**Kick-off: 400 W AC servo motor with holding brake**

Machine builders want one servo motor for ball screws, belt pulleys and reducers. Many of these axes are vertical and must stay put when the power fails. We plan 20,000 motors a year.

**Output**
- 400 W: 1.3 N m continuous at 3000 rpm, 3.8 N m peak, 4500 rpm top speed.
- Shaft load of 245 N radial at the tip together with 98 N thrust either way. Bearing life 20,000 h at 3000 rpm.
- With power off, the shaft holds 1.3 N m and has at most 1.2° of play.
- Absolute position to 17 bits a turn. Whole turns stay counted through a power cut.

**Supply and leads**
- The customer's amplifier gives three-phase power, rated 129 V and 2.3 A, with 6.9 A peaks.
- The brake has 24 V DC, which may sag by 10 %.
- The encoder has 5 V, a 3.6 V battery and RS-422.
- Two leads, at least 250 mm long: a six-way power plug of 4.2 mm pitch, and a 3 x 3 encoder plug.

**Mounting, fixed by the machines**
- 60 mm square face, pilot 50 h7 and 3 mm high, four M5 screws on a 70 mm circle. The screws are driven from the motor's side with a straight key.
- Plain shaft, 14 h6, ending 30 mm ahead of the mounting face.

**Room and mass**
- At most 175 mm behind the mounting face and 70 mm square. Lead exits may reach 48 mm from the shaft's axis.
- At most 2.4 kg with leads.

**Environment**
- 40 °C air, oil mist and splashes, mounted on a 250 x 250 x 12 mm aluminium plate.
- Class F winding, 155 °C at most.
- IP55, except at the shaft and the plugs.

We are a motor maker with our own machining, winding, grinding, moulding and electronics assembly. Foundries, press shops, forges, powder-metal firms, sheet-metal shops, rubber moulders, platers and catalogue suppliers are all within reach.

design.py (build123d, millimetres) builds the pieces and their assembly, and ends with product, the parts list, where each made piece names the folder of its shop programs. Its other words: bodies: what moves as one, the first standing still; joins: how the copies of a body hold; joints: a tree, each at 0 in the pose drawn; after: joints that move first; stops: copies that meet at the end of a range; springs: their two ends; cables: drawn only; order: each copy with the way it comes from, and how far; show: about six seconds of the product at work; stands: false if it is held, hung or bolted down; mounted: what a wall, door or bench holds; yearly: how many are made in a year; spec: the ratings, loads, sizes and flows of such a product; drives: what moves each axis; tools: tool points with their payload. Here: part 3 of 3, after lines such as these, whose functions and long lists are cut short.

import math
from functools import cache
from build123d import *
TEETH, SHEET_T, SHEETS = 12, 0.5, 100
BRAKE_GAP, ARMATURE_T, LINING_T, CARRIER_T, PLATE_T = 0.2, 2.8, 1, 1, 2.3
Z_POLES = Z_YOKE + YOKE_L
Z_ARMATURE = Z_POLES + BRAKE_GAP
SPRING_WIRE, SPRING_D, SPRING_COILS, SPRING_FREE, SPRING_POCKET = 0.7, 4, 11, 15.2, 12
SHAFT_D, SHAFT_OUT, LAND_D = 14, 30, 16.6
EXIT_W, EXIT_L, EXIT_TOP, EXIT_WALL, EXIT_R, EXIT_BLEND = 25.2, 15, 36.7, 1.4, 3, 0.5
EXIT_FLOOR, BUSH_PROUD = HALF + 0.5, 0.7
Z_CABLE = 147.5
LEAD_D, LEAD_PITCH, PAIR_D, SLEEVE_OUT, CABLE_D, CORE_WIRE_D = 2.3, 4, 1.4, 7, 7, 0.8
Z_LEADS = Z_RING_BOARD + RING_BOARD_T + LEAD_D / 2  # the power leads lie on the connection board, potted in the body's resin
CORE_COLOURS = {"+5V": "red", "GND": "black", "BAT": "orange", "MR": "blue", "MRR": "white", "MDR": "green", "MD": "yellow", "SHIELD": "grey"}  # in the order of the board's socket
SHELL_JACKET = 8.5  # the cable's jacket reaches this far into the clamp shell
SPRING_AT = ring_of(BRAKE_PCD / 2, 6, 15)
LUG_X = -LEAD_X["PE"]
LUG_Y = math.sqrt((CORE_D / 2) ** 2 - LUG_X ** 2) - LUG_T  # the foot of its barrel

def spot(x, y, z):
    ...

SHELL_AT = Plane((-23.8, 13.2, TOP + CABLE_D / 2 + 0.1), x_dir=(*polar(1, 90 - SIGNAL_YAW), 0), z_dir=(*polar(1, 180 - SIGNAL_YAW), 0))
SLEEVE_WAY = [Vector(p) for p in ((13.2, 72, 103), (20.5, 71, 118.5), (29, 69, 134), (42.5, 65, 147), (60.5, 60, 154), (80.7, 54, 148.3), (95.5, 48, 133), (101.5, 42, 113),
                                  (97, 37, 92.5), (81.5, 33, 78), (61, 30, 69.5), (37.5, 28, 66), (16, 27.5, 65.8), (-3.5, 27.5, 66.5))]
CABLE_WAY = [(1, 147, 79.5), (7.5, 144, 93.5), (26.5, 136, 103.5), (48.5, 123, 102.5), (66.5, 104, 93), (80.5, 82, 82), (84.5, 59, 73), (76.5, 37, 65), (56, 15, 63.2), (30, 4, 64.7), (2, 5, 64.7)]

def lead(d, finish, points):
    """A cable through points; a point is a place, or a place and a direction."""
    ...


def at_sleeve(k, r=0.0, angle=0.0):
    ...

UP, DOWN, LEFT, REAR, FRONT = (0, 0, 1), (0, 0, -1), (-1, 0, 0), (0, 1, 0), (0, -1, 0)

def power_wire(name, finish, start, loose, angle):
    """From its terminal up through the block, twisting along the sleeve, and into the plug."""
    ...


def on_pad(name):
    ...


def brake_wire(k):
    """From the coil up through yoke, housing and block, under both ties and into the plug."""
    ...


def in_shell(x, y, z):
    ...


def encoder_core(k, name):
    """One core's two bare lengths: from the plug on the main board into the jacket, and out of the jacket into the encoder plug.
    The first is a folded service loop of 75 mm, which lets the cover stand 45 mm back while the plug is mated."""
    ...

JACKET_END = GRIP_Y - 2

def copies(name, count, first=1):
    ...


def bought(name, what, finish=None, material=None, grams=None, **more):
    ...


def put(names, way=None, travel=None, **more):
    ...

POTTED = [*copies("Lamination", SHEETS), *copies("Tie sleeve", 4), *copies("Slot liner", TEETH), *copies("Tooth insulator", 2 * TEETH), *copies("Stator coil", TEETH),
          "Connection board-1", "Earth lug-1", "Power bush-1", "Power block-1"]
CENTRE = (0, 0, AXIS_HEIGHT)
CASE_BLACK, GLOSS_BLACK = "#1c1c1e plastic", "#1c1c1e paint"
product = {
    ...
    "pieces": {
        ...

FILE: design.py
        **bought("Encoder plug", "plug Mini-Universal Mate-N-Lok 172169, 9 ways", CASE_BLACK, "PA6", 4),
        **bought("Clamp shell", "cable clamp shell half for a 9 way plug", CASE_BLACK, "PA6", 2),
        **bought("Cable tie", "cable tie 2.5 x 100", "black plastic", "PA6", 0.15),
        **bought("Cable grip", "cable tie 2.5 x 60 as cable clamp", "black plastic", "PA6", 0.1),
    },
    "bodies": {
        "frame": [],
        "rotor": ["Shaft-1", "Rotor core-1", *copies("Magnet ring", 2), "Magnet wrap-1", *copies("Balance ring", 2), "Front bearing inner-1", "Rear bearing inner-1",
                  "Key-1", "Brake hub-1", "Disc carrier-1", *copies("Brake lining", 2), "Disc hub-1", "Code disc-1", "Count magnet-1", "Hub screw-1"],
        "armature": ["Armature-1"],
    },
    "joins": [
        *[[f"Lamination-{k}", f"Lamination-{k + 1}", "weld"] for k in range(1, SHEETS)],  # laser seams along the grooves
        *[[name, end, "weld"] for name in copies("Tie sleeve", 4) for end in ("Lamination-1", f"Lamination-{SHEETS}")],
        ["Earth lug-1", f"Lamination-{SHEETS}", "weld"],
        *[[name, "Lamination-1", "press"] for name in copies("Tooth insulator", TEETH)],
        *[[name, f"Lamination-{SHEETS}", "press"] for name in copies("Tooth insulator", TEETH, TEETH + 1)],
        *[[name, "Connection board-1", "solder"] for name in copies("Stator coil", TEETH)],
        *[["Stator body-1", name, "overmould"] for name in POTTED],
        *[[name, seat, "press"] for name, seat in zip(copies("Dowel", 3), ("Flange-1", "Brake housing-1", "Brake housing-1"))],
        *[[name, "Shaft-1", "press"] for name in ("Rotor core-1", *copies("Balance ring", 2), "Front bearing inner-1", "Rear bearing inner-1", "Brake hub-1")],
        ["Brake hub-1", "Shaft-1", "glue"],  # medium-strength retaining compound in the press fit
        *[[name, other, "glue"] for name in copies("Magnet ring", 2) for other in ("Rotor core-1", "Magnet wrap-1")],
        ["Brake coil-1", "Brake yoke-1", "glue"],  # potted in epoxy
        ["Lead sleeve-1", "Brake yoke-1", "glue"],
        *[[name, "Disc carrier-1", "glue"] for name in copies("Brake lining", 2)],
        ["Code disc-1", "Disc hub-1", "glue"],
        ["Count magnet-1", "Disc hub-1", "glue"],
        ["Photodiode array-1", "Detector board-1", "solder"],
        ["Grating-1", "Photodiode array-1", "glue"],
        ["Board header-1", "Detector board-1", "solder"],
        *[[name, "Main board-1", "solder"] for name in ("Header socket-1", "LED-1", "Board socket-1")],
        ["Board plug-1", "Board socket-1", "press"],
        # Thread-locking compound, on the tie bolts, on the screw that turns, on those that the brake shakes,
        # and, as a sealant, on the two that go through the housing's wall
        *[[name, "Flange-1", "glue"] for name in copies("Tie bolt", 4)],
        ["Hub screw-1", "Shaft-1", "glue"],
        *[[name, "Brake yoke-1", "glue"] for name in copies("Plate screw", 3)],
        *[[name, "Brake housing-1", "glue"] for name in (*copies("Yoke screw", 3), *copies("Block screw", 2))],
        *[[name, "Rear bracket-1", "glue"] for name in copies("Retainer screw", 3)],
        ["Cable bush-1", "Encoder cover-1", "glue"],
        ["Cover gasket-1", "Rear bracket-1", "glue"],  # its back is self-adhesive
        *[[name, "Encoder plug-1", "clamp"] for name in copies("Clamp shell", 2)],
    ],
    "joints": [
        {"name": "shaft", "type": "hinge", "on": "frame", "moves": "rotor", "at": CENTRE, "axis": FRONT, "after": {"brake": BRAKE_GAP}},
        {"name": "brake", "type": "slide", "on": "frame", "moves": "armature", "at": spot(0, 0, Z_ARMATURE), "axis": FRONT, "range": [0, BRAKE_GAP]},
    ],
    "stops": [
        {"joint": "brake", "at": 0, "between": ["Armature-1", "Brake lining-1"]},
        {"joint": "brake", "at": BRAKE_GAP, "between": ["Armature-1", "Brake yoke-1"]},
    ],
    "springs": [{"copy": name, "from": ["frame", spot(*at, Z_POLES - SPRING_POCKET)], "to": ["armature", spot(*at, Z_ARMATURE)]} for name, at in zip(copies("Brake spring", 6), SPRING_AT)],
    "drives": [{"joint": "shaft", "by": ["Stator coil-1", "Magnet ring-1"], "rated": 1.3, "peak": 3.8, "speed": 27000, "brake": True}],
    "tools": [{"on": "Shaft-1", "at": spot(0, 0, -SHAFT_OUT), "payload_kg": 25}],

    # Supply rails, all from the amplifier's cabinet, which has their breaker, fuses and the motor's overload protection:
    #   129 V three-phase, 2.3 A rated and 6.9 A peak, from the amplifier's inverter: through the power plug by red U, white V and black W of 0.75 mm2
    #     to the connection board and the twelve coils; the green wire ends in the lug that is welded on the core. The four sleeves, welded on
    #     the core too, are clamped on the bare joint faces of flange and brake housing and earth them; the housing's bare rear face earths the bracket.
    #   24 V DC, 0.33 A, through the interlock relay and the emergency stop: through the power plug by the black pair to the brake coil.
    #     The stop cuts this rail and the inverter, and the springs then hold the shaft.
    #   5 V DC, 0.1 A, and the 3.6 V battery, from the amplifier's encoder port: encoder plug, eight cores with the two RS-422 pairs and the shield,
    #     to the main board, which feeds the LED, the turn sensors and, through the header, whose ten code bits it clocks out.
    #     The amplifier asks on MR and MRR, and the encoder answers on MD and MDR; each pair has a suppressor beside the socket.
    "cables": [
        power_wire("U", "#c4283c plastic", on_pad("U"), [(3, 75, 80), (5.6, 75, 92)], -15),
        power_wire("V", "white plastic", on_pad("V"), [(-4.2, 72.5, 79.5), (2.6, 71, 89.8)], 75),
        power_wire("W", "black plastic", on_pad("W"), [(-0.6, 73.5, 79), (5.6, 72.6, 88)], 165),
        power_wire("PE", "#1f8a5a plastic", [(spot(LUG_X, LUG_Y + 1, Z_LEADS), UP)], [(6.1, 74, 80), (8.4, 75, 88.6)], 255),
        lead(SLEEVE_OUT, "#111113 plastic", [at_sleeve(k) for k in range(len(SLEEVE_WAY))]),
        brake_wire(0),
        brake_wire(1),
        lead(CABLE_D, "black rubber", [*[(spot(0, y, Z_CABLE), UP) for y in (JACKET_END, EXIT_TOP + BUSH_PROUD)], *CABLE_WAY, in_shell(0, 0, -1), in_shell(0, 0, SHELL_JACKET)]),
        *[part for k, name in enumerate(CORE_COLOURS) for part in encoder_core(k, name)],
    ],
    "order": [
        {"group": "power exit", "steps": [put("Power block-1"), put("Power bush-1", DOWN, 15)]},
        {"group": "stator", "steps": [
            put("Lamination-1"),
            *[put(name, REAR, 5) for name in copies("Lamination", SHEETS - 1, 2)],
            put(copies("Tie sleeve", 4), REAR, 65),
            put(copies("Slot liner", TEETH), REAR, 55),
            put(copies("Tooth insulator", TEETH), FRONT, 10),
            put(copies("Tooth insulator", TEETH, TEETH + 1), REAR, 10),
            put(copies("Stator coil", TEETH), in_place="wound"),
            put("Connection board-1", REAR, 10),
            put("Earth lug-1", UP, 10),  # the three phase leads are soldered in now, and the block is threaded on all four
            put("@power exit", UP, 20),
            put("Stator body-1", REAR, 80),
        ]},
        {"group": "rotor", "steps": [
            put("Shaft-1"),
            *[put(name, REAR, 125) for name in ("Balance ring-1", "Rotor core-1", *copies("Magnet ring", 2), "Balance ring-2")],
            put("Magnet wrap-1", in_place="wound"),
            put(["Front bearing inner-1", "Front bearing outer-1"], FRONT, 45),
            put("Key-1", UP, 15),
        ]},
        {"group": "friction disc", "steps": [put("Disc carrier-1"), put("Brake lining-1", FRONT, 10), put("Brake lining-2", REAR, 10)]},
        {"group": "brake magnet", "steps": [put("Brake yoke-1"), put("Brake coil-1", REAR, 20)]},
        {"group": "brake section", "steps": [
            put("Brake housing-1"),
            put("Dowel-2", FRONT, 10),
            put("Dowel-3", REAR, 10),
            put("@brake magnet", REAR, 35),  # its leads go through the housing's hole first, and are drawn out as the yoke slides in
            put(copies("Yoke screw", 3), REAR, 40),
            put("Lead sleeve-1", UP, 15),
            put("Brake bush-1", UP, 10),
            put("Brake block-1", UP, 15),
            put(copies("Block screw", 2), UP, 20),
            put("Stator O-ring-2", FRONT, 10),
        ]},
        {"group": "bracket", "steps": [put("Rear bracket-1"), put("Bracket O-ring-1", FRONT, 10)]},
        {"group": "detector", "steps": [put("Detector board-1"), put("Photodiode array-1", REAR, 10), put("Board header-1", REAR, 10), put("Grating-1", REAR, 15)]},
        {"group": "code wheel", "steps": [put("Disc hub-1"), put("Code disc-1", REAR, 15), put("Count magnet-1", REAR, 10)]},
        {"group": "main board", "steps": [put("Main board-1"), put("Board socket-1", REAR, 10), put("Header socket-1", FRONT, 10)]},
        {"group": "cover", "steps": [put("Encoder cover-1"), put("Cable bush-1", UP, 15), put("Cable grip-1", in_place="tied")]},
        {"group": "encoder plug", "steps": [
            put("Clamp shell-2"),
            put("Encoder plug-1", -SHELL_AT.x_dir, 20),
            put("Clamp shell-1", -SHELL_AT.x_dir, 20),
            put("Shell screw-1", -SHELL_AT.x_dir, 20),
            put("Shell screw-2", SHELL_AT.x_dir, 20),
        ]},
        put("Flange-1"),
        put("Dowel-1", REAR, 10),
        put("Stator O-ring-1", REAR, 10),
        put("Heat pad-1", REAR, 10),
        put("Wave washer-1", REAR, 15),
        put("@rotor", REAR, 45),
        put("@stator", REAR, 130),
        put("@brake section", REAR, 60),
        put(copies("Brake spring", 6), REAR, 45),
        put("Armature-1", REAR, 35),
        put(copies("Brake spacer", 3), REAR, 35),
        put("Brake hub-1", REAR, 35),  # pressed on in the open with retaining compound, and wiped clean; the loose disc then centres itself on the hub's cone
        put("@friction disc", REAR, 35),
        put("Brake plate-1", REAR, 30),
        put(copies("Plate screw", 3), REAR, 40),
        put("@bracket", REAR, 30),
        *[put([f"Seal ring-{k}", f"Seal lip-{k}"], REAR, 25) for k in range(1, 5)],
        put(copies("Tie bolt", 4), REAR, 135),
        put(["Rear bearing inner-1", "Rear bearing outer-1"], REAR, 25),
        put("Bearing retainer-1", REAR, 15),
        put(copies("Retainer screw", 3), REAR, 20),
        put("Encoder base-1", REAR, 20),
        put(copies("Base screw", 2), REAR, 30),
        put("@code wheel", REAR, 25),
        put("Hub screw-1", REAR, 20),
        put(copies("Detector shim", 2), REAR, 20),  # chosen by the height of the seated disc
        put("@detector", DOWN, 20),
        put(copies("Detector screw", 2), REAR, 20),
        put("Dust ring-1", REAR, 20),
        put("LED-1", REAR, 15),
        put("@main board", REAR, 15),
        put(copies("Board screw", 4), REAR, 15),
        put("Cover gasket-1", REAR, 40),
        put("Board plug-1", UP, 25),  # on its service loop, with the cover held behind the encoder
        put("@cover", REAR, 45),
        *[put([f"Seal ring-{k}", f"Seal lip-{k}"], REAR, 15) for k in range(5, 9)],
        put(copies("Cover screw", 4), REAR, 45),
        put("Power plug-1", UP, 20),
        put("@encoder plug", UP, 25),
        put(copies("Cable tie", 2), in_place="tied"),
    ],
    "show": [
        {"move": {"brake": BRAKE_GAP}, "seconds": 0.4},
        {"move": {"shaft": 180}, "seconds": 1},
        {"move": {"shaft": 1440}, "seconds": 2.2, "steady": True},
        {"move": {"shaft": 0}, "seconds": 2},
        {"move": {"brake": 0}, "seconds": 0.4},
    ],
    "stands": False,
    "mounted": ["Flange-1"],
    "spec": {
        "grams": 2100,
        "volts": 129,
        "watts": 400,
        "ip": 55,  # but for the shaft's gap and the two plugs
        "mates": [["Flange-1", "PCD 70"]],
        "work": [{"drive": "brake", "by": "motor", "out": "brake", "travel": BRAKE_GAP, "newtons": 0, "rated": 155}],
        "loads": [
            {"on": "Shaft-1", "newtons": 245, "way": [0, 0, -1], "at": spot(0, 0, -SHAFT_OUT)},
            {"on": "Shaft-1", "newtons": 98, "way": REAR, "at": spot(0, 0, -SHAFT_OUT)},
            {"joint": "shaft", "newton_metres": 3.8},
        ],
    },
}
